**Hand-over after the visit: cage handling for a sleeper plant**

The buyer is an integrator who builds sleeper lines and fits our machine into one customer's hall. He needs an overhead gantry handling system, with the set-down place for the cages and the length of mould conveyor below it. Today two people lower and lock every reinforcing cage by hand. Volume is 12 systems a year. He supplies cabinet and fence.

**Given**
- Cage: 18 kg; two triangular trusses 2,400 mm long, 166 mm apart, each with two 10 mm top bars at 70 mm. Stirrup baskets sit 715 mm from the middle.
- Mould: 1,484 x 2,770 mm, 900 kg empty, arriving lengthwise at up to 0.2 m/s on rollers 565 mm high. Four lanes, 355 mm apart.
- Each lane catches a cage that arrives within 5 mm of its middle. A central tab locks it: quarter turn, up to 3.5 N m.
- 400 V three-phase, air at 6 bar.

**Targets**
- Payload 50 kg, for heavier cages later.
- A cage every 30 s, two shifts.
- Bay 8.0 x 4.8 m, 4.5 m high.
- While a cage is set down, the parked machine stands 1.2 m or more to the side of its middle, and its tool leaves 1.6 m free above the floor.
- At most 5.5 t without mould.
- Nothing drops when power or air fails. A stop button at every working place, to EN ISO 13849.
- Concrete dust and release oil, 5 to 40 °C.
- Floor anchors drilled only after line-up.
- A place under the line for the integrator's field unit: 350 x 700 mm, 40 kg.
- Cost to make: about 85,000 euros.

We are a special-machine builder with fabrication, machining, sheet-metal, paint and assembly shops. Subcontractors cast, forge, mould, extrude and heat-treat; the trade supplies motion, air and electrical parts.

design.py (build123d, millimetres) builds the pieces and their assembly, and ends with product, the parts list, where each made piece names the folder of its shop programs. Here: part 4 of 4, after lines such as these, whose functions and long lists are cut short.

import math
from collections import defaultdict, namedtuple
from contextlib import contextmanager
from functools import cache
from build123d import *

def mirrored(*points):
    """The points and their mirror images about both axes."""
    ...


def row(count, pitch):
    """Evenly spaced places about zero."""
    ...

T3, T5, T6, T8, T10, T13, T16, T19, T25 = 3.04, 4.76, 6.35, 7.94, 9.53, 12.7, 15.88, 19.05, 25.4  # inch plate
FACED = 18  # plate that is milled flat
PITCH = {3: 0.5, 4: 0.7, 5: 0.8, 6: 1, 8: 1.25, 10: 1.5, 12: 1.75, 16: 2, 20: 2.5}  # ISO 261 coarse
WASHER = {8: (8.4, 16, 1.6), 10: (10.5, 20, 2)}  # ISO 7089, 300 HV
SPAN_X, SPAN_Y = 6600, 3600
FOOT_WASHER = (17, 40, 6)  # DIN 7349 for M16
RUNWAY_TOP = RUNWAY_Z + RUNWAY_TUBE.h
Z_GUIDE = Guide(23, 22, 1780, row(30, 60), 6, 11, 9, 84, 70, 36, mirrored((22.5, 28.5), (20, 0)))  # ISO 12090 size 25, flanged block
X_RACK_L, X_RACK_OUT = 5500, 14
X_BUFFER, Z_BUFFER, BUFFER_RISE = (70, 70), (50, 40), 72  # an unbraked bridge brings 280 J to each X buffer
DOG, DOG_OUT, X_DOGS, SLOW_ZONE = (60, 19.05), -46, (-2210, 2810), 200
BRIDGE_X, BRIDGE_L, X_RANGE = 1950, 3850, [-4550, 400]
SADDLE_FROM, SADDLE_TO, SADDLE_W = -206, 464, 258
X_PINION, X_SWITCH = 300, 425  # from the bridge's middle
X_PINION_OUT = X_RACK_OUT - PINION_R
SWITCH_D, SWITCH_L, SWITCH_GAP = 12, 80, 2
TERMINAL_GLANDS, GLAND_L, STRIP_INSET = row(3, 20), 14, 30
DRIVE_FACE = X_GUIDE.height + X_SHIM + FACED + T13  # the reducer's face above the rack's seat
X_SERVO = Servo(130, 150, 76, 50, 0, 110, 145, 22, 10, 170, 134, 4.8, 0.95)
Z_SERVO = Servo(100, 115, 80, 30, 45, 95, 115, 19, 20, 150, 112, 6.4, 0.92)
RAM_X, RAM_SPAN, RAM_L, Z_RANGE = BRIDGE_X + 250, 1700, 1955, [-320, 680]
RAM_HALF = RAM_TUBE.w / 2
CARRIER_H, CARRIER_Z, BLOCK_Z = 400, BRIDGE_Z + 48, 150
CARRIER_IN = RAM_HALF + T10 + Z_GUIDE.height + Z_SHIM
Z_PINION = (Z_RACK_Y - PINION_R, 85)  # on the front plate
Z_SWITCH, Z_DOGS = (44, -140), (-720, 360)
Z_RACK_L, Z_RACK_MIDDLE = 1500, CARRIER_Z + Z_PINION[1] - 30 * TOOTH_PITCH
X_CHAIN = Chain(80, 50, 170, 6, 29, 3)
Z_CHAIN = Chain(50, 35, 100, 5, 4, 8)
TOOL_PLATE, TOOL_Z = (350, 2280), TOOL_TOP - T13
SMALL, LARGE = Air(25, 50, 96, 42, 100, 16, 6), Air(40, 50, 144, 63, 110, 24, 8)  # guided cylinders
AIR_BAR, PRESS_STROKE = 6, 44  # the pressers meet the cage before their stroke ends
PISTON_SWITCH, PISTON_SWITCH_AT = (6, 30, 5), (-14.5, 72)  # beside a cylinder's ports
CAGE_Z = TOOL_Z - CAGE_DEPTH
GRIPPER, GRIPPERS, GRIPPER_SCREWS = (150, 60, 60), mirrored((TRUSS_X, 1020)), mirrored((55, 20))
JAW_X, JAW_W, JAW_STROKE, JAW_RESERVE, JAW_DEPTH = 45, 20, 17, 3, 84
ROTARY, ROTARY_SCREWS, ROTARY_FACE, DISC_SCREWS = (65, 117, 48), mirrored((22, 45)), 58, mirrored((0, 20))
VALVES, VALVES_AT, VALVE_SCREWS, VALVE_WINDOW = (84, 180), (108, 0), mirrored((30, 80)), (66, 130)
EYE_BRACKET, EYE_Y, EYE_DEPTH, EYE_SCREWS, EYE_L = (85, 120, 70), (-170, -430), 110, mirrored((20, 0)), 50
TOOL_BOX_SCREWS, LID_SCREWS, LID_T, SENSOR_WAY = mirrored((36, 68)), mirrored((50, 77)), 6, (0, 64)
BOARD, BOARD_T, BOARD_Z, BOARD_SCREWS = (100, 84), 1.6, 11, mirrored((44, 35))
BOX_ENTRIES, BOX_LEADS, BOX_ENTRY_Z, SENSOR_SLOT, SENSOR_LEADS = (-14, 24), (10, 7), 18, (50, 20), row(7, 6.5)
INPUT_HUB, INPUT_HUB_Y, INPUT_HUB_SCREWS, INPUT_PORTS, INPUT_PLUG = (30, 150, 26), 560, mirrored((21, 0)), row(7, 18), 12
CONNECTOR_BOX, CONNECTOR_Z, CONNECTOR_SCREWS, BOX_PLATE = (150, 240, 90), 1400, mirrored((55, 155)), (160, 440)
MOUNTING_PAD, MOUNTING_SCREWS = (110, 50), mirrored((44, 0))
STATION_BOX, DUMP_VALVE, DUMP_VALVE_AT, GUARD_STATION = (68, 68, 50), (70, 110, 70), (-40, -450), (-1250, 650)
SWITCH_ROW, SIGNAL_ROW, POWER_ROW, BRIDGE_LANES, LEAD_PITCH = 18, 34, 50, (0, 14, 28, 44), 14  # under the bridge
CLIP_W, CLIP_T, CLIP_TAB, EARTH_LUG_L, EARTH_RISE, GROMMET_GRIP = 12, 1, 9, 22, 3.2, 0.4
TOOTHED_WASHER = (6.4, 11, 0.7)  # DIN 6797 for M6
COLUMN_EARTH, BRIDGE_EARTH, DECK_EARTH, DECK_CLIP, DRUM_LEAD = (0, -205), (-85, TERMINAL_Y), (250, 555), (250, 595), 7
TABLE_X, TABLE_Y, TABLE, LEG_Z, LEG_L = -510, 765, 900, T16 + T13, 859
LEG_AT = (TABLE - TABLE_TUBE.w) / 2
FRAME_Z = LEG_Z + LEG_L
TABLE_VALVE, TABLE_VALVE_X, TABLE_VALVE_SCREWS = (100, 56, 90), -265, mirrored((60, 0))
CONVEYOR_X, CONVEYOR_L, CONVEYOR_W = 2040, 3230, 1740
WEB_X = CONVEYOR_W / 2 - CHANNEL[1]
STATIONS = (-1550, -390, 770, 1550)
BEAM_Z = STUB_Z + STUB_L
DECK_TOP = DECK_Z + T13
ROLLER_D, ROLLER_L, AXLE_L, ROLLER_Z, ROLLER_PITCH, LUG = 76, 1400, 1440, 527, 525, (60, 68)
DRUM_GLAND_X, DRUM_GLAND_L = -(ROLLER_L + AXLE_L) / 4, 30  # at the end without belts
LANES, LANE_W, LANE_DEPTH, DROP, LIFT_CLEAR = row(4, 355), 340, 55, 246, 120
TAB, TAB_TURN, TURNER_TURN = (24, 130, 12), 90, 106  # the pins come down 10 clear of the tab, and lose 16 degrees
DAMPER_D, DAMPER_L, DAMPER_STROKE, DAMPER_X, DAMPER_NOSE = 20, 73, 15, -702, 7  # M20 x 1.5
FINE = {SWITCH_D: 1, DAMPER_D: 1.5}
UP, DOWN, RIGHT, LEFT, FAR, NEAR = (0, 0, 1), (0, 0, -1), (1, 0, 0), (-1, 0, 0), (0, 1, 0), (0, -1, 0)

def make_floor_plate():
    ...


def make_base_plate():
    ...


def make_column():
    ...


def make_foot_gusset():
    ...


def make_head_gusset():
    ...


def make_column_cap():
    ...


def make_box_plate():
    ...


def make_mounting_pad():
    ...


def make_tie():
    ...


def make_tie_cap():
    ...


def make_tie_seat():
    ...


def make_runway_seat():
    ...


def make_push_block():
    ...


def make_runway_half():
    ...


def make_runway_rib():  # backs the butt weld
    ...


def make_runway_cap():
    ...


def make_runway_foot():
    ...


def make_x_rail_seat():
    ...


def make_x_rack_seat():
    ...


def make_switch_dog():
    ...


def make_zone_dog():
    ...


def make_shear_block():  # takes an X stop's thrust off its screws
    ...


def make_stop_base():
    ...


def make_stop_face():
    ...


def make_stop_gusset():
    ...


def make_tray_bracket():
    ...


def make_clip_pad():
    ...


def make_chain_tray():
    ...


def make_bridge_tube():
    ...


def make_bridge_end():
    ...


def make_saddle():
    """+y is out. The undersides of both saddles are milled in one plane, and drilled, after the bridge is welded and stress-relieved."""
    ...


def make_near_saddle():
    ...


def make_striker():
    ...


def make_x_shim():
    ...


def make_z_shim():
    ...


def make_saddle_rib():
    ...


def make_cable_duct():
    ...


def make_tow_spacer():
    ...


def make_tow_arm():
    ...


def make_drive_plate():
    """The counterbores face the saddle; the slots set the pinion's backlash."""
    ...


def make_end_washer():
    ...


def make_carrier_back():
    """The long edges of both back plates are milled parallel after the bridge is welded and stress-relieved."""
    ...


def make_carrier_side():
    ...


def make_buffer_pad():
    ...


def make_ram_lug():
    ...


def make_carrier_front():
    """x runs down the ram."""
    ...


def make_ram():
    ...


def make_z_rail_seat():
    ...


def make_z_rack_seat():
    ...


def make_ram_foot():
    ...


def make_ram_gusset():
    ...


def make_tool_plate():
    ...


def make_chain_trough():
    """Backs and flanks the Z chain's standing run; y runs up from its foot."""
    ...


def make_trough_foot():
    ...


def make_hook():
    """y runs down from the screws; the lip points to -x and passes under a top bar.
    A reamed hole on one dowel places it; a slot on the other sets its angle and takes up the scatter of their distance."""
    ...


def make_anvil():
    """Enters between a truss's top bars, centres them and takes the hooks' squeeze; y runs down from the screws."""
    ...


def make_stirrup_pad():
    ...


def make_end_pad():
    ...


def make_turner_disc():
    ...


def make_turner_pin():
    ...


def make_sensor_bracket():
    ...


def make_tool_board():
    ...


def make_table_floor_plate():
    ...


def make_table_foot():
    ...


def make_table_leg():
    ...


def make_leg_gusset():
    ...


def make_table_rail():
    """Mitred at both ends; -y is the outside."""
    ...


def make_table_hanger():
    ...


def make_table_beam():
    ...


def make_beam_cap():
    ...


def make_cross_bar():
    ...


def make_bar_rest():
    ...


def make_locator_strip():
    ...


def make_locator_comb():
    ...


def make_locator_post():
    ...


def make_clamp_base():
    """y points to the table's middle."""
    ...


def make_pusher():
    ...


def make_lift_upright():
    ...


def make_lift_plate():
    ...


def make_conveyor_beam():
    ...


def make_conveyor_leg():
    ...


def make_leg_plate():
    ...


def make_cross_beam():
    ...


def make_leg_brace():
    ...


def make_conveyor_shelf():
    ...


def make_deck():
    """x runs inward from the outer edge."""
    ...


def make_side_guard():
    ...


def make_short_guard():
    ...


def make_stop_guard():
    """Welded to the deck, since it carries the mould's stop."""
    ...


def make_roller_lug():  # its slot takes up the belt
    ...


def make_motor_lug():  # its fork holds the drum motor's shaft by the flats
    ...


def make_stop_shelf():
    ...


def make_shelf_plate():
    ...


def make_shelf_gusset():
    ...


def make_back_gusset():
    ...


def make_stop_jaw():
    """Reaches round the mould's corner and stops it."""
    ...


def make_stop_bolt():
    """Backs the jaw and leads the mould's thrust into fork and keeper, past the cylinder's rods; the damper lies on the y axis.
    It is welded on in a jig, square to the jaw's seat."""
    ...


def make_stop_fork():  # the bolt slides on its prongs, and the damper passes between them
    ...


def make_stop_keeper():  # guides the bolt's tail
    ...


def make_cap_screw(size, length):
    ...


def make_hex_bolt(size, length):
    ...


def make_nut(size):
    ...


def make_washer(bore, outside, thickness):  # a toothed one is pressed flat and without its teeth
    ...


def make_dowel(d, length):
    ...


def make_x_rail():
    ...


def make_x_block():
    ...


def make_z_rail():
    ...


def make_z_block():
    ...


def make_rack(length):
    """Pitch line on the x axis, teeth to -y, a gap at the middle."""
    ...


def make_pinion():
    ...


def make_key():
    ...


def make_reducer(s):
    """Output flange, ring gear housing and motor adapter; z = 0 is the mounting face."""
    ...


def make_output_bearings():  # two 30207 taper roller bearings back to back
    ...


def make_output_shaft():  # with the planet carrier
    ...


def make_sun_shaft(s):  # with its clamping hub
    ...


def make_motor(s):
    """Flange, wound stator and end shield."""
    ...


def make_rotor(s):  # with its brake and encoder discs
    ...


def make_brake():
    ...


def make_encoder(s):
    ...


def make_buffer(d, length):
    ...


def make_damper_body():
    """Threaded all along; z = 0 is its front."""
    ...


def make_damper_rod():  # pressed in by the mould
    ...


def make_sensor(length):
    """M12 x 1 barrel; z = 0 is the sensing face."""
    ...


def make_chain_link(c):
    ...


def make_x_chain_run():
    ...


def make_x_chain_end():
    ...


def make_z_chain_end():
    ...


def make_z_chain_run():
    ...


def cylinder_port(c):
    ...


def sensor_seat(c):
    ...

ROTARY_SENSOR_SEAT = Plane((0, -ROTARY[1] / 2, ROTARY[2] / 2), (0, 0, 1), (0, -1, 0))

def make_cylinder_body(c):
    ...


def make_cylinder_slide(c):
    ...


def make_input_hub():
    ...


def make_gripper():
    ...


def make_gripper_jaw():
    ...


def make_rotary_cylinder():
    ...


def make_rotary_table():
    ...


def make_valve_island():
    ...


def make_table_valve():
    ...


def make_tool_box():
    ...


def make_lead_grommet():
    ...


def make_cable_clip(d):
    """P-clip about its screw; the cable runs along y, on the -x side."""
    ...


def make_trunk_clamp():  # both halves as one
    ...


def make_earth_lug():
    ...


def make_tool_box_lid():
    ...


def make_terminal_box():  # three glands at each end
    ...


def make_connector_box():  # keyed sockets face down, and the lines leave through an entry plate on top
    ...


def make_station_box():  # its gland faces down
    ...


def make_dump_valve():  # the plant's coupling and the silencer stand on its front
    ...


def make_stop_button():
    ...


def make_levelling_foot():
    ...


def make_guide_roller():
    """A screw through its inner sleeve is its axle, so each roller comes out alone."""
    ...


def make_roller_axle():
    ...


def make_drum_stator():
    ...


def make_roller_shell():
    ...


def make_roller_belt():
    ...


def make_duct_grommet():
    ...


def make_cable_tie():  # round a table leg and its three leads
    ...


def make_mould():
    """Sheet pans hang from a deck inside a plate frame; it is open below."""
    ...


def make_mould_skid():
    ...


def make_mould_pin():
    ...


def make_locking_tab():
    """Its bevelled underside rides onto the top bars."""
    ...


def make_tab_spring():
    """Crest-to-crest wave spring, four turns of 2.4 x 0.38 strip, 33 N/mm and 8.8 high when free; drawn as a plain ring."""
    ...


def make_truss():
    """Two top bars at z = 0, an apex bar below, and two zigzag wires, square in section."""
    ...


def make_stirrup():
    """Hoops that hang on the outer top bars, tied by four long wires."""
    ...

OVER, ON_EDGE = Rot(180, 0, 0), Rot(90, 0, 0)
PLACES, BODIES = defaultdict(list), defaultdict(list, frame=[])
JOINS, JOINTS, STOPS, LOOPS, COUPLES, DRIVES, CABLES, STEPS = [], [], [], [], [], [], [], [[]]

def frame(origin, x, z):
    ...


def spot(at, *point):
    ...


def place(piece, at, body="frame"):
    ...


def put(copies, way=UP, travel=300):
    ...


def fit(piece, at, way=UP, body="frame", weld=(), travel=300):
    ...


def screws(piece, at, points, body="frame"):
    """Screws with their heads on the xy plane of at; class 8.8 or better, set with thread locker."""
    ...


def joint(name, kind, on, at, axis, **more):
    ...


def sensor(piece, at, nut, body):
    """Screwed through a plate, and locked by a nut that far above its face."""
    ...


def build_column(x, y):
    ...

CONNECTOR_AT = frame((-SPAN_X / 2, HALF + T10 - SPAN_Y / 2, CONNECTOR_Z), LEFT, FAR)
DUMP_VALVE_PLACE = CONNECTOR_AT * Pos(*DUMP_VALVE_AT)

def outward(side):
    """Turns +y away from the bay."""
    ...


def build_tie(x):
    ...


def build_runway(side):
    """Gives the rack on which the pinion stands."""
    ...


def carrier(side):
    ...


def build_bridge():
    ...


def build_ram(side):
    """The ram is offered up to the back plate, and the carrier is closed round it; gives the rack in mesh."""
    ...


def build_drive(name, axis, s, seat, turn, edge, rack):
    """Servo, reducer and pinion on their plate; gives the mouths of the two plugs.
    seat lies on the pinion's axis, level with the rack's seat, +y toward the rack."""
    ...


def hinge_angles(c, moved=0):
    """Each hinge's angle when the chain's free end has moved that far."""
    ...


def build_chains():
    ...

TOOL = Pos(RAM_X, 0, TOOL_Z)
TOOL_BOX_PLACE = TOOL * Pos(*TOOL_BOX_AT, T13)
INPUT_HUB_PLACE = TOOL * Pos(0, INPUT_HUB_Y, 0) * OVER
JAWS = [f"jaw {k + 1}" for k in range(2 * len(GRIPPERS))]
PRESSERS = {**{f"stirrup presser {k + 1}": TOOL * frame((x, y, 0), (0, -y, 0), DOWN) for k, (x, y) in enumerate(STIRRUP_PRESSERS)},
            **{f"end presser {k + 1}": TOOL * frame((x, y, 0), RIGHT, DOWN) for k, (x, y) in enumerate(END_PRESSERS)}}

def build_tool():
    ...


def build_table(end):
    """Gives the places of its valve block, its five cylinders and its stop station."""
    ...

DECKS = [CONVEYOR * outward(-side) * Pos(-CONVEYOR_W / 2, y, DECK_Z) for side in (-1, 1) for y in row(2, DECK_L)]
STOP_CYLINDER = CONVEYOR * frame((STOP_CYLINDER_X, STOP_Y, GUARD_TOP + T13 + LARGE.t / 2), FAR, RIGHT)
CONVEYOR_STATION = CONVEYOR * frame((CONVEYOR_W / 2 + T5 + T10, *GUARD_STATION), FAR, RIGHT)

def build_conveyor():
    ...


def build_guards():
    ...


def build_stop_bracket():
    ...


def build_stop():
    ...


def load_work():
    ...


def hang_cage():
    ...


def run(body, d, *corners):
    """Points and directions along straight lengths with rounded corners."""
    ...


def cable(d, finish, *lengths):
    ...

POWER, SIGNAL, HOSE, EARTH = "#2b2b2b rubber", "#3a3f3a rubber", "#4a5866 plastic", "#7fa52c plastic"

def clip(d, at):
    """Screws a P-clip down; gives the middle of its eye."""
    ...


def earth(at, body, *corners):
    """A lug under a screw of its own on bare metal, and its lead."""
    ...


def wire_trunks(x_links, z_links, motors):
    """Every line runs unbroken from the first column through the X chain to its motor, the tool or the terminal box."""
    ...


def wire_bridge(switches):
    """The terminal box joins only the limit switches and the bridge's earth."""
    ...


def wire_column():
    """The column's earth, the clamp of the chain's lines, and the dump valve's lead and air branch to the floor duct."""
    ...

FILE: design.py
def hose_pair(body, *corners):
    """The two 6 mm hoses of a double-acting cylinder, side by side."""
    for shift in (-3, 3):
        points = [Vector(*c) + Vector(shift, shift, shift) for c in corners]
        for end, inner in ((0, 1), (-1, -2)):
            way = (points[inner] - points[end]).normalized()
            points[end] -= way * way.dot(Vector(shift, shift, shift))
        cable(6, HOSE, run(body, 6, *points))


def wire_tool():
    """Hoses run under the plate from the valve island, valve and sensor leads from the tool board, and the cylinders' switch leads from the hub."""
    on = lambda *points: [spot(TOOL, *p) for p in points]
    for x, y in GRIPPERS:
        end, port, level = math.copysign(1, y), VALVES_AT[0] - 22, -28 if x > 0 else -41
        start = end * (56 if x > 0 else 36)
        hose_pair("rams", *on((port, start, T13), (port, start, level), (port, end * 130, level), (x, end * 400, level), (x, y - end * GRIPPER[1] / 2, level)))
    for name, at in PRESSERS.items():
        x, y, level = (TOOL.inverse() * at * Pos(*cylinder_port(SMALL))).position
        end, port = math.copysign(1, y), VALVES_AT[0] + (20 if x > 0 else 0)
        if "end" in name:
            edge = TOOL_PLATE[0] / 2 - 6
            hose_pair("rams", *on((port, end * 36, T13), (port, end * 36, level), (edge, end * 200, level), (edge, y, level), (x, y, level)))
        else:
            hose_pair("rams", *on((port, end * 56, T13), (port, end * 56, level), (port, end * 190, level), (x, end * 560, level), (x, y, level)))
    hose_pair("rams", *on((VALVES_AT[0], 0, T13), (VALVES_AT[0], 0, -28), (ROTARY[0] / 2, 0, -28)))
    board = spot(TOOL_BOX_PLACE, BOX_ENTRIES[1], -BOARD[1] / 2, BOX_ENTRY_Z)
    plug = spot(TOOL, VALVES_AT[0] - VALVES[0] / 2, VALVES[1] / 4, T13 + BOX_ENTRY_Z)
    cable(7, SIGNAL, run("rams", 7, board, (board[0], *plug[1:]), plug))
    eyes = [spot(at, 0, 0, EYE_L) for at in PLACES["Cage sensor"]]
    pistons = on(*[(x - math.copysign(45, x), y - math.copysign(GRIPPER[1] / 2, y), -14) for x, y in GRIPPERS])
    pistons.insert(2, spot(INPUT_HUB_PLACE, 0, INPUT_HUB[1] / 2, 14))
    for across, (x, y, z) in zip(SENSOR_LEADS, eyes + pistons):
        a, b = (spot(TOOL_BOX_PLACE, across, along, BOX_ENTRY_Z) for along in (BOARD[1] / 2, SENSOR_WAY[1]))
        level, beside = TOOL_Z - 14, RAM_X + math.copysign(ROTARY[0] / 2 + 12, x - RAM_X)
        rest = [(x, y, level)] if z < level - 1 else [(x, INPUT_HUB_Y - 140, level)] if y > 0 else [(beside, 100, level), (beside, -100, level), (x, y + 200, level)]
        cable(4, SIGNAL, run("rams", 4, a, b, (*b[:2], level), *rest, (x, y, z)))
    ports = dict(zip(["stirrup presser 4", "stirrup presser 2", "end presser 2", "end presser 1", "stirrup presser 3", "stirrup presser 1", "turner"], INPUT_PORTS))
    for name, port in ports.items():
        plug, level = spot(INPUT_HUB_PLACE, 0, port, INPUT_HUB[2] + INPUT_PLUG), TOOL_Z - PISTON_SWITCH_AT[1]
        seat = PRESSERS[name] * Location(sensor_seat(SMALL)) if name in PRESSERS else TOOL * OVER * Location(ROTARY_SENSOR_SEAT)
        x, y, z = spot(seat, 0, 0, PISTON_SWITCH[2])
        edge = RAM_X + TOOL_PLATE[0] / 2 - 5
        way = {"stirrup": [(x, plug[1], z)], "end": [(edge, y, z), (edge, plug[1], z)], "turner": [(x, y + 60, z), (x, y + 130, level)]}[name.split()[0]]
        cable(4, SIGNAL, run("rams", 4, (x, y, z), *way, (*plug[:2], level), plug))


def wire_table(valve, cylinders, station):
    """Hoses and switch leads pass under the frame; air, valve lead and stop lead come up a leg from the floor duct."""
    def under_frame(k, height, out, level, end):
        a, (beside, tip) = spot(valve, row(len(cylinders), 18)[k], TABLE_VALVE[1] / 2, height), end
        x = TABLE_X + math.copysign(LEG_AT - 90, tip[0] - TABLE_X) if k else beside[0]
        return [a, (a[0], a[1] + out, a[2]), (a[0], a[1] + out, level), (x, beside[1], level), *[(x, *beside[1:])] * bool(k), beside, tip]

    for k, at in enumerate(cylinders):
        hose_pair("frame", *under_frame(k, 30, 40, FRAME_Z - 25 - 13 * k, [spot(at * Pos(*cylinder_port(SMALL)), along, 0, 0) for along in (36, 0)]))
        switch = [spot(at * Location(sensor_seat(SMALL)), 0, 0, PISTON_SWITCH[2] + along) for along in (20, 0)]
        cable(4, SIGNAL, run("frame", 4, *under_frame(k, 12, 22, FRAME_Z - 105 - 5 * k, switch)))
    back, leg = spot(valve)[1] - TABLE_VALVE[1] / 2 - 34, TABLE_X - LEG_AT
    down_leg = lambda x, level: [(x, back, level), (x, back, LEG_Z + 12), (x, back + 64, LEG_Z + 12), (x, back + 64, 0)]
    for across, d, finish in ((-12, 8, HOSE), (12, 6, SIGNAL)):
        (x, y, z), level = spot(valve, across, -TABLE_VALVE[1] / 2, 40), FRAME_Z - 20 - across / 2
        cable(d, finish, run("frame", d, (x, y, z), (x, back, z), (x, back, level), *down_leg(leg + 20 + across, level)))
    (x, y, z), level, inside = station_gland(station), FRAME_Z - 35, leg + 50
    cable(6, SIGNAL, run("frame", 6, (x, y, z), (x, y, level), (x, y - 135, level), (inside, y - 135, level), (inside, back + 250, level),
                         (leg - 12, back + 150, level), *down_leg(leg - 12, level)))


def station_gland(at):
    return spot(at, 0, -STATION_BOX[1] / 2 - GLAND_L, STATION_BOX[2] / 2)


def wire_conveyor():
    """All its lines come from the floor duct; the drum motor's lead leaves at the end that has no belts."""
    x, y, z = spot(STOP_CYLINDER * Pos(*cylinder_port(LARGE)))
    web, behind, down, low = CONVEYOR_X - CONVEYOR_W / 2 - 13, CONVEYOR_X - WEB_X + 12, y + 215, BEAM_Z - 12
    to_floor = lambda x, y, z, gap: [(x, y, z), (x, y + 40, z), (web, down - gap, z), (web, down - gap, low - gap), (behind, down - gap, low - gap),
                                     (behind, STATIONS[0] + 60 + gap, low - gap), (behind, STATIONS[0] + 60 + gap, 0)]
    hose_pair("frame", *to_floor(x, y, z, 0))
    cable(4, SIGNAL, run("frame", 4, *to_floor(*spot(STOP_CYLINDER * Location(sensor_seat(LARGE)), 0, 0, PISTON_SWITCH[2]), LEAD_PITCH)))
    for k, at in enumerate(PLACES["Mould sensor"]):
        (x, y, z), along = spot(at, 0, 0, EYE_L), STATIONS[0] + 72 + 6 * k
        cable(4, SIGNAL, run("frame", 4, (x, y, z), (x, y, z - 20), (behind + LEAD_PITCH, along, z - 20), (behind + LEAD_PITCH, along, 0)))
    x, y, z = station_gland(CONVEYOR_STATION)
    cable(6, SIGNAL, run("frame", 6, (x, y, z), (x, y, 0)))
    axle, (x, y, z) = CONVEYOR_X + DRUM_GLAND_X, clip(DRUM_LEAD, DECKS[0] * Pos(*DECK_CLIP, T13) * Rot(0, 0, -90))
    cable(DRUM_LEAD, POWER, run("frame", DRUM_LEAD, (axle, -DRUM_GLAND_L, ROLLER_Z), (axle, -60, ROLLER_Z), (axle, -140, z), (axle, y, z),
                                (x + 70, y, z), (x + 70, y, 0)))
    earth(DECKS[0] * Pos(*DECK_EARTH, T13), "frame", (70, 0, EARTH_RISE), (70, 0, -DECK_TOP))


def build_all():
    for x, y in mirrored((SPAN_X / 2, SPAN_Y / 2)):
        build_column(x, y)
    put([place("Connector box", CONNECTOR_AT), place("Stop button", CONNECTOR_AT * Pos(0, 0, CONNECTOR_BOX[2]))], FAR)
    screws("Cap screw M6x12", CONNECTOR_AT * Pos(0, 0, 4), CONNECTOR_SCREWS)
    fit("Dump valve", DUMP_VALVE_PLACE, FAR)
    screws("Cap screw M6x12", DUMP_VALVE_PLACE * Pos(0, 0, 4), MOUNTING_SCREWS)
    for x in (-SPAN_X / 2, SPAN_X / 2):
        build_tie(x)
    x_racks = {side: build_runway(side) for side in (-1, 1)}
    build_bridge()
    joint("Z", "slide", "bridge", (RAM_X, RAM_HALF + T10 + Z_GUIDE.h / 2 - RAM_SPAN / 2, CARRIER_Z), UP, moves="rams", range=Z_RANGE)
    z_racks = {side: build_ram(side) for side in (-1, 1)}
    build_tool()
    chains = build_chains()
    motors, switches = {}, {}
    for side, name in ((-1, "near"), (1, "far")):
        top = Pos(BRIDGE_X, side * SPAN_Y / 2, RUNWAY_TOP)
        face = carrier(side) * frame((RAM_HALF, 0, 0), DOWN, RIGHT)
        switches["X", side] = top * Pos(X_SWITCH, side * DOG_OUT, T10 + SWITCH_GAP)
        switches["Z", side] = face * Pos(-Z_SWITCH[1], Z_SWITCH[0], T10 + SWITCH_GAP)
        for axis in "XZ":
            sensor("Limit switch", switches[axis, side], DRIVE_FACE - T10 - SWITCH_GAP, "bridge")
        seat = top * Pos(X_PINION, side * X_PINION_OUT, T13) * outward(side)
        motors[f"{name} X"] = build_drive(f"{name} X", "X", X_SERVO, seat, 90 - 90 * side, SADDLE_W / 2 + X_PINION_OUT, x_racks[side])
        seat = face * Pos(-Z_PINION[1], Z_PINION[0], T13)
        motors[f"{name} Z"] = build_drive(f"{name} Z", "Z", Z_SERVO, seat, 180, CARRIER_IN + FACED + Z_PINION[0], z_racks[side])
    tables = [build_table(end) for end in (-1, 1)]
    hang_cage()
    build_conveyor()
    build_stop_bracket()
    build_guards()
    build_stop()
    wire_column()
    wire_trunks(*chains, motors)
    wire_bridge(switches)
    wire_tool()
    for table in tables:
        wire_table(*table)
    wire_conveyor()
    load_work()


def travel(axis, c, start, end, speed, carried=lambda at: {}):
    way, stride = math.copysign(1, end - start), 2 * c.pitch
    stops = sorted((k * stride for k in range(-c.lower, c.upper + 1) if min(start, end) < k * stride < max(start, end)), key=lambda v: v * way)
    steps = []
    for a, b in zip([start] + stops, stops + [end]):
        angles = zip(hinge_angles(c), hinge_angles(c, a), hinge_angles(c, b))
        still = {f"{axis} link {k + 1}": after - drawn for k, (drawn, before, after) in enumerate(angles) if before == after}
        steps.append({"move": {axis: b, **still, **carried(b)}, "seconds": round(abs(b - a) / speed, 3), "steady": True})
    return steps


def work_cycle():
    """Sets the cage on the tables, picks it up once the clamps have centred it, carries it to the third lane, locks it there and leaves it."""
    tables, lane, clear = TABLE_X - RAM_X, CONVEYOR_X + LANES[2] - RAM_X, 4 * Z_CHAIN.pitch
    clamps = [j["name"] for j in JOINTS if "clamp" in j["name"]]
    across = lambda a, b: travel("X", X_CHAIN, a, b, 1000)
    lift = lambda a, b, **more: travel("Z", Z_CHAIN, a, b, 500, **more)
    act = lambda names, to, seconds=0.3: [{"move": dict.fromkeys(names, to), "seconds": seconds}]
    stays = lambda z: {"cage": z}
    pick = act(JAWS, JAW_STROKE) + lift(0, clear / 2, carried=stays) + act(clamps, SMALL.stroke) + lift(clear / 2, 0, carried=stays) + act(JAWS, 0)
    lock = act(["tab turner"], TURNER_TURN - TAB_TURN, 0.1) + [{"move": {"tab turner": TURNER_TURN, "tab 3": TAB_TURN}, "seconds": 0.5}]
    return (lift(0, clear) + across(0, tables) + lift(clear, 0) + pick + act(clamps, 0)
            + lift(0, clear) + across(tables, lane) + lift(clear, -DROP) + act(PRESSERS, PRESS_STROKE) + lock
            + act(JAWS, JAW_STROKE) + act(PRESSERS, 0) + lift(-DROP, LIFT_CLEAR - DROP, carried=lambda z: {"cage": z + DROP}))


# ======== Parts list
GREY, PALE, PINK, YELLOW = "#8b8c8a paint", "#aeb3c6 paint", "#d873d4 paint", "#b9bb2a paint"
MOTOR_GREY, STEEL, DARK = "#9b99a8 paint", "mild steel S235", "blackened steel"


def made(finish, *names, material=STEEL):
    return {name: {"folder": name.lower().replace(" ", "_"), "material": material, "finish": finish} for name in names}


def bores(part):
    """Every full round face of a piece: diameter, both ends of its axis, and whether it is a hole."""
    found = []
    for face in part.faces().filter_by(GeomType.CYLINDER):
        rims = [e for e in face.edges().filter_by(GeomType.CIRCLE) if e.is_closed]
        if len(rims) == 2:
            a, b = (rim.arc_center for rim in rims)
            point = rims[0].position_at(0.3)
            found.append((round(2 * rims[0].radius, 2), a, b, face.normal_at(point).dot(point - a) < 0))
    return found


def threads(part, tapped=(), studs=()):
    """All coarse, but for those of the sensors and the damper."""
    return {"threads": [{"male": not hole, "d": d, "pitch": {**PITCH, **FINE}[d], "from": tuple(a), "to": tuple(b)}
                        for d, a, b, hole in bores(part) if d in (tapped if hole else studs)]}


def bought(name, finish, kg, part=None, tapped=(), studs=(), material="steel"):
    return {"bought": name, "finish": finish, "material": material, "grams": round(1000 * kg, 1), **(threads(part, tapped, studs) if part else {})}


def parts_list():
    x_guide, z_guide = "linear ball guide size 30, rail and low blocks with scrapers", "linear ball guide size 25, rail and flanged blocks with scrapers"
    x_servo = "AC servo motor 130 frame, 400 V 1.5 kW, 4.8 Nm at 3000 rpm, with multi-turn absolute encoder"
    z_servo = "AC servo motor 100 frame, 400 V 2 kW, 6.4 Nm at 3000 rpm, with 24 V 8 Nm brake and multi-turn absolute encoder"
    x_chain, z_chain = "closed energy chain 150 x 40, pitch 80, R150, with end brackets", "closed energy chain 80 x 25, pitch 50, R77, with end brackets"
    gripper = "pneumatic parallel gripper, twin cylinder 25 bore, 2 x 20 stroke, 6 bar, with closing spring and jaw position sensor"
    rotary = "pneumatic rotary cylinder with table, 0 to 190 degrees by stop screws, 5.5 Nm at 6 bar, with two-point piston sensor"
    drum = "drum motor 76 x 1400, 400 V 120 W, 19 Nm, 0.2 m/s, with shaft flats, cable gland and two belt grooves"
    damper = "hydraulic shock absorber M20x1.5, 15 stroke, 59 J, with return spring"
    station = "emergency stop station, two channels 24 V, with cable gland"
    idler, box = "conveyor roller 76 x 1400, two belt grooves, on ball bearings", "die-cast enclosure 170 x 115 x 64 with two cable glands"
    inlet = "divided connector box with four 400 V 20 A motor sockets, six screened signal sockets, earth stud and two-channel stop button"
    mould, bars = "twin-block sleeper mould, four lanes, with sprung locking tabs", "reinforcing cage of a twin-block sleeper"
    pieces = {
        **made(GREY, "Floor plate", "Base plate", "Column", "Foot gusset", "Head gusset", "Column cap", "Box plate", "Tie", "Tie cap", "Tie seat",
               "Runway seat", "Push block", "Runway half", "Runway rib", "Runway cap", "Runway foot", "X rail seat", "X rack seat", "Switch dog",
               "Stop base", "Stop face", "Stop gusset", "Striker", "Clip pad", "Tray bracket", "Chain tray", "Bridge tube", "Bridge end", "Saddle", "Saddle rib",
               "Cable duct", "Tow spacer", "Tow arm", "Drive plate", "Carrier back", "Carrier side", "Carrier front", "Ram", "Z rail seat",
               "Z rack seat", "Ram foot", "Ram gusset", "Tool plate", "Table floor plate", "Table foot", "Table leg", "Leg gusset", "Table rail",
               "Table hanger", "Table beam", "Beam cap", "Cross bar", "Bar rest", "Locator strip", "Locator comb", "Locator post", "Lift upright", "Lift plate", "Pusher",
               "Mounting pad", "Zone dog", "Shear block", "Near saddle", "Buffer pad", "Ram lug", "Trough foot", "Stop fork", "Stop keeper"),
        **made(PALE, "Conveyor beam", "Conveyor leg", "Leg plate", "Cross beam", "Leg brace", "Conveyor shelf", "Deck", "Side guard", "Roller lug",
               "Short guard", "Stop guard", "Motor lug", "Chain trough"),
        **made(PINK, "Stop shelf", "Shelf gusset", "Back gusset", "Shelf plate"),
        **made(YELLOW, "Clamp base"),
        **made("#a58a68 paint", "Sensor bracket", "Stop jaw", "Stop bolt"),
        **made(DARK, "Stirrup pad", "End pad", "Turner disc", "Turner pin", "X shim", "Z shim"),
        **made(DARK, "End washer", material="steel C45"),
        **made(DARK, "Hook", "Anvil", material="wear steel 450 HB"),
        **made("green plastic", "Tool board", material="FR4"),
        "X rail": bought(x_guide, DARK, 29.9),  # two butted lengths drawn as one
        "X block": bought(x_guide, "steel", 0.75, make_x_block(), [8]),
        "Z rail": bought(z_guide, DARK, 5.7),
        "Z block": bought(z_guide, "steel", 0.6, make_z_block(), [8]),
        "X rack": bought("helical rack module 3, 29 x 29, run of 5500 in six matched lengths, hardened and ground", DARK, 31),  # drawn as one
        "Z rack": bought("helical rack module 3, 29 x 29 x 1500, hardened and ground", DARK, 8.4),
        "Pinion": bought("helical pinion module 3, 20 teeth, bore 25 H6 with keyway, case-hardened and ground", "steel", 0.8),
        "Key": bought("parallel key DIN 6885 A 8 x 7 x 36", "steel", 0.015),
        "X motor": bought(x_servo, MOTOR_GREY, 5.4),
        "X rotor": bought(x_servo, "steel", 1.9),
        "X encoder": bought(x_servo, MOTOR_GREY, 0.3),
        "Z motor": bought(z_servo, MOTOR_GREY, 4.2),
        "Z rotor": bought(z_servo, "steel", 1.5),
        "Z brake": bought(z_servo, MOTOR_GREY, 1.2),
        "Z encoder": bought(z_servo, MOTOR_GREY, 0.3),
        "Buffer": bought("polyurethane buffer 50 x 40 with M10 stud", "#55565a plastic", 0.11, make_buffer(*Z_BUFFER), studs=[10], material="TPU"),
        "X buffer": bought("cellular polyurethane crane buffer 70 x 70 with M10 stud", "#55565a plastic", 0.25, make_buffer(*X_BUFFER), studs=[10], material="TPU"),
        "Damper body": bought(damper, "#4a4c50 paint", 0.13, make_damper_body(), studs=[DAMPER_D]),
        "Damper rod": bought(damper, "steel", 0.02),
        "Foot washer": bought("heavy washer DIN 7349 17", "zinc steel", 0.048),
        "Limit switch": bought("inductive sensor M12x1 x 80, 24 V PNP, range 4", "nickel", 0.04, make_sensor(SWITCH_L), studs=[12]),
        "Cage sensor": bought("optical sensor M12x1 x 50, 24 V PNP, range 100", "yellow plastic", 0.025, make_sensor(EYE_L), studs=[12]),
        "Mould sensor": bought("optical sensor M12x1 x 50, 24 V PNP, range 100", "nickel", 0.025, make_sensor(EYE_L), studs=[12]),
        # The links that never leave the straight are one rigid run in each chain
        "X chain run": bought(x_chain, "#bcc022 plastic", 8.5, make_x_chain_run(), [5], material="PA6-GF30"),
        "X chain link": bought(x_chain, "#bcc022 plastic", 0.19, material="PA6-GF30"),
        "X chain end": bought(x_chain, "#bcc022 plastic", 0.25, make_x_chain_end(), [5], material="PA6-GF30"),
        "Z chain run": bought(z_chain, "#a3a4b4 plastic", 1.5, make_z_chain_run(), [5], material="PA6-GF30"),
        "Z chain link": bought(z_chain, "#a3a4b4 plastic", 0.07, material="PA6-GF30"),
        "Z chain end": bought(z_chain, "#a3a4b4 plastic", 0.14, material="PA6-GF30"),
        "Gripper": bought(gripper, "#4a4c50 paint", 1.3, make_gripper(), [6], material="aluminium"),
        "Gripper jaw": bought(gripper, "steel", 0.2, make_gripper_jaw(), [6]),
        "Rotary cylinder": bought(rotary, "aluminium", 1.0, make_rotary_cylinder(), [6], material="aluminium"),
        "Rotary table": bought(rotary, "steel", 0.3, make_rotary_table(), [6]),
        "Valve island": bought("valve island, 5/2 solenoid valves 24 V 1 W, the grip valve detented, with two coils and check valve, ports below",
                               "black plastic", 1.8, material="aluminium"),
        "Input hub": bought("IO-Link input hub 24 V, seven M8 ports of two inputs each", "black plastic", 0.15, material="PA6"),
        "Dump valve": bought("safety dump valve 3/2 with soft start, 24 V 2 W, exhausts when off", "#4a4c50 paint", 0.9, material="aluminium"),
        "Station box": bought(station, "yellow plastic", 0.18, material="PC"),
        "Station button": bought(station, "red plastic", 0.08, material="PA6"),
        "Table valve": bought("IO-Link valve block, three 5/2 solenoid valves 24 V 1 W, with ten inputs", GREY, 0.8, material="aluminium"),
        "Tool box": bought(box, "#b5b6b8 paint", 0.45, make_tool_box(), [3, 4], material="aluminium"),
        "Tool box lid": bought("lid with gasket of the " + box, "#b5b6b8 paint", 0.2, material="aluminium"),
        "Terminal box": bought("terminal box 240 x 120 x 76 with twelve 24 V terminals, earth bar and six cable glands", GREY, 2.4),
        "Connector box": bought(inlet, GREY, 3.5),
        "Stop button": bought(inlet, "red plastic", 0.08, material="PA6"),  # latches when struck; drawn without its stroke
        "Levelling foot": bought("levelling foot M16 x 120, plate 120 x 100", "zinc steel", 1.1, make_levelling_foot(), studs=[16]),
        "Guide roller": bought("guide roller 60 x 216 on ball bearings, sleeve for M10", "zinc steel", 0.75),  # turns on its sleeve; drawn as one
        "Roller axle": bought(idler, "zinc steel", 3.4, make_roller_axle(), [10]),
        "Roller shell": bought(idler, "zinc steel", 10.5),
        "Drum motor stator": bought(drum, "steel", 7, make_drum_stator(), [8]),
        "Drum motor shell": bought(drum, "zinc steel", 10.5),
        "Roller belt": bought("link V-belt, section Z, 10 x 1280", "black rubber", 0.08, material="TPU"),
        "Duct grommet": bought("rubber edge grommet for 114 x 76 tube", "black rubber", 0.02, material="rubber"),
        "Lead grommet": bought("rubber cable entry grommet 50 x 20 for seven 4 mm leads", "black rubber", 0.01, material="rubber"),
        "Toothed washer": bought("toothed lock washer DIN 6797 A 6.4", "zinc steel", 0.0003),
        "Earth lug": bought("crimp ring terminal M6 for 4 mm2 earth lead", "copper", 0.002, material="copper"),
        "Cable clip 7": bought("lined P-clip cable clamp 7 mm, DIN 3016", "zinc steel", 0.004),
        "Trunk clamp": bought("split strain relief cable clamp for twelve lines", "black plastic", 0.08, material="PA6"),
        "Cable tie": bought("cable tie 4.8 x 430", "#8b8c8a plastic", 0.003, material="PA6"),
    }
    for axis, s, kg in (("X", X_SERVO, 4.2), ("Z", Z_SERVO, 4.6)):
        reducer = f"planetary reducer size 110, {s.ratio}:1, keyed shaft 25, with lip seal and clamping hub"
        pieces[f"{axis} reducer"] = bought(reducer, "#b4b5b6 paint", kg, make_reducer(s), [8])
        pieces[f"{axis} output bearings"] = bought(reducer, "steel", 0.65)
        pieces[f"{axis} output shaft"] = bought(reducer, "steel", 1.8, make_output_shaft(), [8])
        pieces[f"{axis} sun shaft"] = bought(reducer, "steel", 0.6, make_sun_shaft(s), [6])
    for kind, c, kg in (("Cylinder", SMALL, 0.9), ("Stop cylinder", LARGE, 3)):
        name = f"guided pneumatic cylinder {c.bore} bore x {c.stroke} stroke, double acting, {AIR_BAR} bar, with two-point piston sensor"
        pieces[f"{kind} body"] = bought(name, "#9a9b9d paint", kg, make_cylinder_body(c), [c.screw], material="aluminium")
        pieces[f"{kind} slide"] = bought(name, "steel", kg / 2, make_cylinder_slide(c), [c.screw])
    for name, unit, finish, kg in (("Mould", mould, PINK, 770), ("Mould skid", mould, PALE, 125), ("Mould pin", mould, "brass", 0.6),
                                   ("Locking tab", mould, "#5c5a52 paint", 0.27), ("Tab spring", mould, DARK, 0.003),
                                   ("Truss", bars, DARK, 8), ("Stirrup", bars, "#2f7a45 paint", 1)):
        pieces[name] = {**bought(unit, finish, kg), "prop": True}
    for name, part in (("Push block", make_push_block()), ("Saddle", make_saddle()), ("Near saddle", make_near_saddle()), ("Carrier front", make_carrier_front()),
                       ("Sensor bracket", make_sensor_bracket()), ("Deck", make_deck()), ("Stop bolt", make_stop_bolt())):
        pieces[name].update(threads(part, [8, 10, *FINE]))
    standards = {"Cap screw": "ISO4762", "Hex bolt": "ISO4017", "Nut": "ISO4032", "Washer": "ISO7089", "Dowel": "ISO2338"}
    for name in PLACES:
        kind, _, size = name.rpartition(" ")
        if kind in standards:
            pieces[name] = {"bought": f"{standards[kind]} {size}"}
    return {**pieces, "Thin nut M12": {"bought": "ISO4035 M12x1"}, "Thin nut M20": {"bought": "ISO4035 M20x1.5"}}


if __name__ == "__main__":
    build_all()
    assembly = Compound(children=[
        *[at * make_floor_plate() for at in PLACES["Floor plate"]],  # Floor plate
        *[at * make_column() for at in PLACES["Column"]],  # Column
        *[at * make_base_plate() for at in PLACES["Base plate"]],  # Base plate
        *[at * make_column_cap() for at in PLACES["Column cap"]],  # Column cap
        *[at * make_foot_gusset() for at in PLACES["Foot gusset"]],  # Foot gusset
        *[at * make_head_gusset() for at in PLACES["Head gusset"]],  # Head gusset
        *[at * make_box_plate() for at in PLACES["Box plate"]],  # Box plate
        *[at * make_connector_box() for at in PLACES["Connector box"]],  # Connector box
        *[at * make_stop_button() for at in PLACES["Stop button"]],  # Stop button
        *[at * make_mounting_pad() for at in PLACES["Mounting pad"]],  # Mounting pad
        *[at * make_dump_valve() for at in PLACES["Dump valve"]],  # Dump valve
        *[at * make_station_box() for at in PLACES["Station box"]],  # Station box
        *[at * make_stop_button() for at in PLACES["Station button"]],  # Station button
        *[at * make_tie() for at in PLACES["Tie"]],  # Tie
        *[at * make_tie_cap() for at in PLACES["Tie cap"]],  # Tie cap
        *[at * make_tie_seat() for at in PLACES["Tie seat"]],  # Tie seat
        *[at * make_runway_seat() for at in PLACES["Runway seat"]],  # Runway seat
        *[at * make_runway_rib() for at in PLACES["Runway rib"]],  # Runway rib
        *[at * make_runway_half() for at in PLACES["Runway half"]],  # Runway half
        *[at * make_runway_cap() for at in PLACES["Runway cap"]],  # Runway cap
        *[at * make_runway_foot() for at in PLACES["Runway foot"]],  # Runway foot
        *[at * make_washer(*FOOT_WASHER) for at in PLACES["Foot washer"]],  # Foot washer
        *[at * make_switch_dog() for at in PLACES["Switch dog"]],  # Switch dog
        *[at * make_zone_dog() for at in PLACES["Zone dog"]],  # Zone dog
        *[at * make_shear_block() for at in PLACES["Shear block"]],  # Shear block
        *[at * make_x_rack_seat() for at in PLACES["X rack seat"]],  # X rack seat
        *[at * make_x_rail_seat() for at in PLACES["X rail seat"]],  # X rail seat
        *[at * make_clip_pad() for at in PLACES["Clip pad"]],  # Clip pad
        *[at * make_tray_bracket() for at in PLACES["Tray bracket"]],  # Tray bracket
        *[at * make_chain_tray() for at in PLACES["Chain tray"]],  # Chain tray
        *[at * make_push_block() for at in PLACES["Push block"]],  # Push block
        *[at * make_x_rail() for at in PLACES["X rail"]],  # X rail
        *[at * make_x_block() for at in PLACES["X block"]],  # X block
        *[at * make_x_shim() for at in PLACES["X shim"]],  # X shim

        *[at * make_rack(X_RACK_L) for at in PLACES["X rack"]],  # X rack
        *[at * make_stop_base() for at in PLACES["Stop base"]],  # Stop base
        *[at * make_stop_face() for at in PLACES["Stop face"]],  # Stop face
        *[at * make_stop_gusset() for at in PLACES["Stop gusset"]],  # Stop gusset
        *[at * make_buffer(*Z_BUFFER) for at in PLACES["Buffer"]],  # Buffer
        *[at * make_buffer(*X_BUFFER) for at in PLACES["X buffer"]],  # X buffer
        *[at * make_bridge_tube() for at in PLACES["Bridge tube"]],  # Bridge tube
        *[at * make_bridge_end() for at in PLACES["Bridge end"]],  # Bridge end
        *[at * make_saddle() for at in PLACES["Saddle"]],  # Saddle
        *[at * make_near_saddle() for at in PLACES["Near saddle"]],  # Near saddle
        *[at * make_saddle_rib() for at in PLACES["Saddle rib"]],  # Saddle rib
        *[at * make_striker() for at in PLACES["Striker"]],  # Striker
        *[at * make_carrier_back() for at in PLACES["Carrier back"]],  # Carrier back
        *[at * make_cable_duct() for at in PLACES["Cable duct"]],  # Cable duct
        *[at * make_terminal_box() for at in PLACES["Terminal box"]],  # Terminal box
        *[at * make_duct_grommet() for at in PLACES["Duct grommet"]],  # Duct grommet
        *[at * make_ram() for at in PLACES["Ram"]],  # Ram
        *[at * make_ram_foot() for at in PLACES["Ram foot"]],  # Ram foot
        *[at * make_z_rack_seat() for at in PLACES["Z rack seat"]],  # Z rack seat
        *[at * make_ram_gusset() for at in PLACES["Ram gusset"]],  # Ram gusset
        *[at * make_ram_lug() for at in PLACES["Ram lug"]],  # Ram lug
        *[at * make_z_rail_seat() for at in PLACES["Z rail seat"]],  # Z rail seat
        *[at * make_z_rail() for at in PLACES["Z rail"]],  # Z rail
        *[at * make_z_block() for at in PLACES["Z block"]],  # Z block
        *[at * make_z_shim() for at in PLACES["Z shim"]],  # Z shim
        *[at * make_rack(Z_RACK_L) for at in PLACES["Z rack"]],  # Z rack
        *[at * make_carrier_side() for at in PLACES["Carrier side"]],  # Carrier side
        *[at * make_carrier_front() for at in PLACES["Carrier front"]],  # Carrier front
        *[at * make_buffer_pad() for at in PLACES["Buffer pad"]],  # Buffer pad
        *[at * make_tool_plate() for at in PLACES["Tool plate"]],  # Tool plate
        *[at * make_gripper() for at in PLACES["Gripper"]],  # Gripper
        *[at * make_gripper_jaw() for at in PLACES["Gripper jaw"]],  # Gripper jaw
        *[at * make_hook() for at in PLACES["Hook"]],  # Hook
        *[at * make_anvil() for at in PLACES["Anvil"]],  # Anvil
        *[at * make_cylinder_body(SMALL) for at in PLACES["Cylinder body"]],  # Cylinder body
        *[at * make_cylinder_slide(SMALL) for at in PLACES["Cylinder slide"]],  # Cylinder slide
        *[at * make_stirrup_pad() for at in PLACES["Stirrup pad"]],  # Stirrup pad
        *[at * make_end_pad() for at in PLACES["End pad"]],  # End pad
        *[at * make_rotary_cylinder() for at in PLACES["Rotary cylinder"]],  # Rotary cylinder
        *[at * make_rotary_table() for at in PLACES["Rotary table"]],  # Rotary table
        *[at * make_turner_disc() for at in PLACES["Turner disc"]],  # Turner disc
        *[at * make_turner_pin() for at in PLACES["Turner pin"]],  # Turner pin
        *[at * make_sensor_bracket() for at in PLACES["Sensor bracket"]],  # Sensor bracket
        *[at * make_sensor(EYE_L) for at in PLACES["Cage sensor"]],  # Cage sensor
        *[at * make_nut(12) for at in PLACES["Thin nut M12"]],  # Thin nut M12
        *[at * make_valve_island() for at in PLACES["Valve island"]],  # Valve island
        *[at * make_input_hub() for at in PLACES["Input hub"]],  # Input hub
        *[at * make_tool_box() for at in PLACES["Tool box"]],  # Tool box
        *[at * make_lead_grommet() for at in PLACES["Lead grommet"]],  # Lead grommet
        *[at * make_tool_board() for at in PLACES["Tool board"]],  # Tool board
        *[at * make_tool_box_lid() for at in PLACES["Tool box lid"]],  # Tool box lid
        *[at * make_x_chain_run() for at in PLACES["X chain run"]],  # X chain run
        *[at * make_chain_link(X_CHAIN) for at in PLACES["X chain link"]],  # X chain link
        *[at * make_x_chain_end() for at in PLACES["X chain end"]],  # X chain end
        *[at * make_tow_spacer() for at in PLACES["Tow spacer"]],  # Tow spacer
        *[at * make_tow_arm() for at in PLACES["Tow arm"]],  # Tow arm
        *[at * make_z_chain_end() for at in PLACES["Z chain end"]],  # Z chain end
        *[at * make_chain_link(Z_CHAIN) for at in PLACES["Z chain link"]],  # Z chain link
        *[at * make_z_chain_run() for at in PLACES["Z chain run"]],  # Z chain run
        *[at * make_chain_trough() for at in PLACES["Chain trough"]],  # Chain trough
        *[at * make_trough_foot() for at in PLACES["Trough foot"]],  # Trough foot
        *[at * make_sensor(SWITCH_L) for at in PLACES["Limit switch"]],  # Limit switch
        *[at * make_output_shaft() for at in PLACES["X output shaft"]],  # X output shaft
        *[at * make_sun_shaft(X_SERVO) for at in PLACES["X sun shaft"]],  # X sun shaft
        *[at * make_reducer(X_SERVO) for at in PLACES["X reducer"]],  # X reducer
        *[at * make_output_bearings() for at in PLACES["X output bearings"]],  # X output bearings
        *[at * make_drive_plate() for at in PLACES["Drive plate"]],  # Drive plate
        *[at * make_key() for at in PLACES["Key"]],  # Key
        *[at * make_pinion() for at in PLACES["Pinion"]],  # Pinion
        *[at * make_end_washer() for at in PLACES["End washer"]],  # End washer
        *[at * make_motor(X_SERVO) for at in PLACES["X motor"]],  # X motor
        *[at * make_rotor(X_SERVO) for at in PLACES["X rotor"]],  # X rotor
        *[at * make_encoder(X_SERVO) for at in PLACES["X encoder"]],  # X encoder
        *[at * make_output_shaft() for at in PLACES["Z output shaft"]],  # Z output shaft
        *[at * make_sun_shaft(Z_SERVO) for at in PLACES["Z sun shaft"]],  # Z sun shaft
        *[at * make_reducer(Z_SERVO) for at in PLACES["Z reducer"]],  # Z reducer
        *[at * make_output_bearings() for at in PLACES["Z output bearings"]],  # Z output bearings
        *[at * make_motor(Z_SERVO) for at in PLACES["Z motor"]],  # Z motor
        *[at * make_rotor(Z_SERVO) for at in PLACES["Z rotor"]],  # Z rotor
        *[at * make_brake() for at in PLACES["Z brake"]],  # Z brake
        *[at * make_encoder(Z_SERVO) for at in PLACES["Z encoder"]],  # Z encoder
        *[at * make_table_floor_plate() for at in PLACES["Table floor plate"]],  # Table floor plate
        *[at * make_table_rail() for at in PLACES["Table rail"]],  # Table rail
        *[at * make_table_leg() for at in PLACES["Table leg"]],  # Table leg
        *[at * make_table_foot() for at in PLACES["Table foot"]],  # Table foot
        *[at * make_leg_gusset() for at in PLACES["Leg gusset"]],  # Leg gusset
        *[at * make_table_hanger() for at in PLACES["Table hanger"]],  # Table hanger
        *[at * make_table_beam() for at in PLACES["Table beam"]],  # Table beam
        *[at * make_beam_cap() for at in PLACES["Beam cap"]],  # Beam cap
        *[at * make_lift_upright() for at in PLACES["Lift upright"]],  # Lift upright
        *[at * make_cross_bar() for at in PLACES["Cross bar"]],  # Cross bar
        *[at * make_bar_rest() for at in PLACES["Bar rest"]],  # Bar rest
        *[at * make_locator_strip() for at in PLACES["Locator strip"]],  # Locator strip
        *[at * make_locator_comb() for at in PLACES["Locator comb"]],  # Locator comb
        *[at * make_locator_post() for at in PLACES["Locator post"]],  # Locator post
        *[at * make_lift_plate() for at in PLACES["Lift plate"]],  # Lift plate
        *[at * make_clamp_base() for at in PLACES["Clamp base"]],  # Clamp base
        *[at * make_pusher() for at in PLACES["Pusher"]],  # Pusher
        *[at * make_table_valve() for at in PLACES["Table valve"]],  # Table valve
        *[at * make_cable_tie() for at in PLACES["Cable tie"]],  # Cable tie
        *[at * make_truss() for at in PLACES["Truss"]],  # Truss
        *[at * make_stirrup() for at in PLACES["Stirrup"]],  # Stirrup
        *[at * make_conveyor_beam() for at in PLACES["Conveyor beam"]],  # Conveyor beam
        *[at * make_cross_beam() for at in PLACES["Cross beam"]],  # Cross beam
        *[at * make_conveyor_leg() for at in PLACES["Conveyor leg"]],  # Conveyor leg
        *[at * make_leg_plate() for at in PLACES["Leg plate"]],  # Leg plate
        *[at * make_leg_brace() for at in PLACES["Leg brace"]],  # Leg brace
        *[at * make_conveyor_shelf() for at in PLACES["Conveyor shelf"]],  # Conveyor shelf
        *[at * make_deck() for at in PLACES["Deck"]],  # Deck
        *[at * make_roller_lug() for at in PLACES["Roller lug"]],  # Roller lug
        *[at * make_motor_lug() for at in PLACES["Motor lug"]],  # Motor lug
        *[at * make_levelling_foot() for at in PLACES["Levelling foot"]],  # Levelling foot
        *[at * make_roller_axle() for at in PLACES["Roller axle"]],  # Roller axle
        *[at * make_roller_shell() for at in PLACES["Roller shell"]],  # Roller shell
        *[at * make_drum_stator() for at in PLACES["Drum motor stator"]],  # Drum motor stator
        *[at * make_roller_shell() for at in PLACES["Drum motor shell"]],  # Drum motor shell
        *[at * make_roller_belt() for at in PLACES["Roller belt"]],  # Roller belt
        *[at * make_sensor(EYE_L) for at in PLACES["Mould sensor"]],  # Mould sensor
        *[at * make_guide_roller() for at in PLACES["Guide roller"]],  # Guide roller
        *[at * make_side_guard() for at in PLACES["Side guard"]],  # Side guard
        *[at * make_short_guard() for at in PLACES["Short guard"]],  # Short guard
        *[at * make_stop_guard() for at in PLACES["Stop guard"]],  # Stop guard
        *[at * make_stop_shelf() for at in PLACES["Stop shelf"]],  # Stop shelf
        *[at * make_shelf_gusset() for at in PLACES["Shelf gusset"]],  # Shelf gusset
        *[at * make_back_gusset() for at in PLACES["Back gusset"]],  # Back gusset
        *[at * make_shelf_plate() for at in PLACES["Shelf plate"]],  # Shelf plate
        *[at * make_stop_fork() for at in PLACES["Stop fork"]],  # Stop fork
        *[at * make_stop_keeper() for at in PLACES["Stop keeper"]],  # Stop keeper
        *[at * make_cylinder_body(LARGE) for at in PLACES["Stop cylinder body"]],  # Stop cylinder body
        *[at * make_cylinder_slide(LARGE) for at in PLACES["Stop cylinder slide"]],  # Stop cylinder slide
        *[at * make_stop_jaw() for at in PLACES["Stop jaw"]],  # Stop jaw
        *[at * make_stop_bolt() for at in PLACES["Stop bolt"]],  # Stop bolt
        *[at * make_damper_body() for at in PLACES["Damper body"]],  # Damper body
        *[at * make_damper_rod() for at in PLACES["Damper rod"]],  # Damper rod
        *[at * make_nut(20) for at in PLACES["Thin nut M20"]],  # Thin nut M20
        *[at * make_locking_tab() for at in PLACES["Locking tab"]],  # Locking tab
        *[at * make_tab_spring() for at in PLACES["Tab spring"]],  # Tab spring
        *[at * make_mould_pin() for at in PLACES["Mould pin"]],  # Mould pin
        *[at * make_mould() for at in PLACES["Mould"]],  # Mould
        *[at * make_mould_skid() for at in PLACES["Mould skid"]],  # Mould skid
        *[at * make_earth_lug() for at in PLACES["Earth lug"]],  # Earth lug
        *[at * make_washer(*TOOTHED_WASHER) for at in PLACES["Toothed washer"]],  # Toothed washer
        *[at * make_cable_clip(7) for at in PLACES["Cable clip 7"]],  # Cable clip 7
        *[at * make_trunk_clamp() for at in PLACES["Trunk clamp"]],  # Trunk clamp
        *[at * make_cap_screw(3, 8) for at in PLACES["Cap screw M3x8"]],  # Cap screw M3x8
        *[at * make_cap_screw(4, 12) for at in PLACES["Cap screw M4x12"]],  # Cap screw M4x12
        *[at * make_cap_screw(4, 16) for at in PLACES["Cap screw M4x16"]],  # Cap screw M4x16
        *[at * make_cap_screw(5, 16) for at in PLACES["Cap screw M5x16"]],  # Cap screw M5x16
        *[at * make_cap_screw(5, 20) for at in PLACES["Cap screw M5x20"]],  # Cap screw M5x20
        *[at * make_cap_screw(5, 50) for at in PLACES["Cap screw M5x50"]],  # Cap screw M5x50
        *[at * make_cap_screw(6, 8) for at in PLACES["Cap screw M6x8"]],  # Cap screw M6x8
        *[at * make_cap_screw(6, 12) for at in PLACES["Cap screw M6x12"]],  # Cap screw M6x12
        *[at * make_cap_screw(6, 16) for at in PLACES["Cap screw M6x16"]],  # Cap screw M6x16
        *[at * make_cap_screw(6, 20) for at in PLACES["Cap screw M6x20"]],  # Cap screw M6x20
        *[at * make_cap_screw(6, 25) for at in PLACES["Cap screw M6x25"]],  # Cap screw M6x25
        *[at * make_cap_screw(6, 30) for at in PLACES["Cap screw M6x30"]],  # Cap screw M6x30
        *[at * make_cap_screw(6, 50) for at in PLACES["Cap screw M6x50"]],  # Cap screw M6x50
        *[at * make_cap_screw(8, 20) for at in PLACES["Cap screw M8x20"]],  # Cap screw M8x20
        *[at * make_cap_screw(8, 25) for at in PLACES["Cap screw M8x25"]],  # Cap screw M8x25
        *[at * make_cap_screw(8, 30) for at in PLACES["Cap screw M8x30"]],  # Cap screw M8x30
        *[at * make_cap_screw(8, 45) for at in PLACES["Cap screw M8x45"]],  # Cap screw M8x45
        *[at * make_cap_screw(8, 75) for at in PLACES["Cap screw M8x75"]],  # Cap screw M8x75
        *[at * make_cap_screw(10, 25) for at in PLACES["Cap screw M10x25"]],  # Cap screw M10x25
        *[at * make_cap_screw(10, 240) for at in PLACES["Cap screw M10x240"]],  # Cap screw M10x240
        *[at * make_cap_screw(12, 30) for at in PLACES["Cap screw M12x30"]],  # Cap screw M12x30
        *[at * make_cap_screw(16, 35) for at in PLACES["Cap screw M16x35"]],  # Cap screw M16x35
        *[at * make_cap_screw(16, 40) for at in PLACES["Cap screw M16x40"]],  # Cap screw M16x40
        *[at * make_dowel(5, 16) for at in PLACES["Dowel 5x16"]],  # Dowel 5x16
        *[at * make_dowel(10, 24) for at in PLACES["Dowel 10x24"]],  # Dowel 10x24
        *[at * make_dowel(12, 32) for at in PLACES["Dowel 12x32"]],  # Dowel 12x32
        *[at * make_hex_bolt(8, 20) for at in PLACES["Hex bolt M8x20"]],  # Hex bolt M8x20
        *[at * make_hex_bolt(10, 45) for at in PLACES["Hex bolt M10x45"]],  # Hex bolt M10x45
        *[at * make_hex_bolt(16, 25) for at in PLACES["Hex bolt M16x25"]],  # Hex bolt M16x25
        *[at * make_hex_bolt(20, 40) for at in PLACES["Hex bolt M20x40"]],  # Hex bolt M20x40
        *[at * make_nut(8) for at in PLACES["Nut M8"]],  # Nut M8
        *[at * make_nut(10) for at in PLACES["Nut M10"]],  # Nut M10
        *[at * make_nut(16) for at in PLACES["Nut M16"]],  # Nut M16
        *[at * make_washer(*WASHER[8]) for at in PLACES["Washer M8"]],  # Washer M8
        *[at * make_washer(*WASHER[10]) for at in PLACES["Washer M10"]],  # Washer M10
    ])
    product = {
        "name": "Four-column gantry robot for sleeper cages",
        "yearly": 12,
        "pieces": parts_list(),
        "bodies": BODIES,
        "joins": JOINS,
        "joints": JOINTS,
        "stops": STOPS,
        "loops": LOOPS,
        "couples": COUPLES,
        "drives": DRIVES,
        "tools": [{"on": "Tool plate-1", "at": [RAM_X, 0, CAGE_Z], "payload_kg": 50}],
        "carries": [{"on": [f"Hook-{k + 1}" for k in range(len(JAWS))], "newtons": 500}],
        # The cabinet, with main switch, fuses, drives and safety relay, stands apart; its leads plug into the connector box.
        # 400 V three-phase, 18 A from four servo drives: X motors 4 A (12 A peak), Z motors 5 A (15 A peak), each on its own socket and its
        #   own screened 10 mm chain cable of 4 x 1 mm2, unbroken to the motor's plug.
        # 24 V, 2 A from the drives' brake outputs: both Z brakes, on a pair in their motors' cables.
        # 5 V, 0.8 A from the drives' feedback ports: four encoders, each on its own socket and unbroken screened 7 mm cable.
        # 24 V, 2 A from the controller: four inductive limit switches (7 mm cable to the terminal box, then 5 mm leads), and the tool board
        #   (10 mm cable of 14 cores through both chains), which passes five outputs to the valve island (7 mm lead) and takes four gripper
        #   sensors, two cage sensors and the input hub (4 mm leads). The hub takes both ends of the six pressers and the tab turner.
        # The near X switch holds the bridge to 250 mm/s over the last 200 mm; the far one stops it, in 4 mm, short of the buffers.
        # No axis moves until the piston sensors allow it. The grip valve stays as set when 24 V fails, and springs keep the jaws shut without air.
        # From the floor duct: 400 V, 0.5 A from an inverter for the drum motor, which creeps at 20 mm/s onto the stop; 24 V, 0.7 A for table
        #   valves with their piston sensors, mould sensors, stop sensor and dump valve; and the mould stop's two hoses from its valve.
        # All air, filtered and set to 6 bar in the cabinet, passes the dump valve; a 10 mm hose feeds the tool.
        # The four stop buttons (column, both tables, conveyor) go on two channels to the safety relay: servos and drum motor brake, the
        #   Z brakes close, all torque and the valves' 24 V are cut, and the dump valve exhausts.
        # Column, bridge and conveyor each have an earth screw; tool and tables carry 24 V only.
        # Racks, pinions and rollers are open: the cell runs behind the plant's interlocked fence
        "cables": CABLES,
        "order": STEPS[0],
        "show": work_cycle(),
        "stands": False,
        # Gantry, tables and conveyor are set up loose with their floor plates and lined up. Only then is the floor drilled through the plates'
        # free holes for wedge anchors, M16 at the columns and M10 elsewhere; these go with the floor
        "mounted": [copy for copy in BODIES["frame"] if copy.startswith(("Floor plate", "Table floor plate", "Levelling foot"))],
        "spec": {"grams": 4380000, "volts": 400, "watts": 7120},
    }
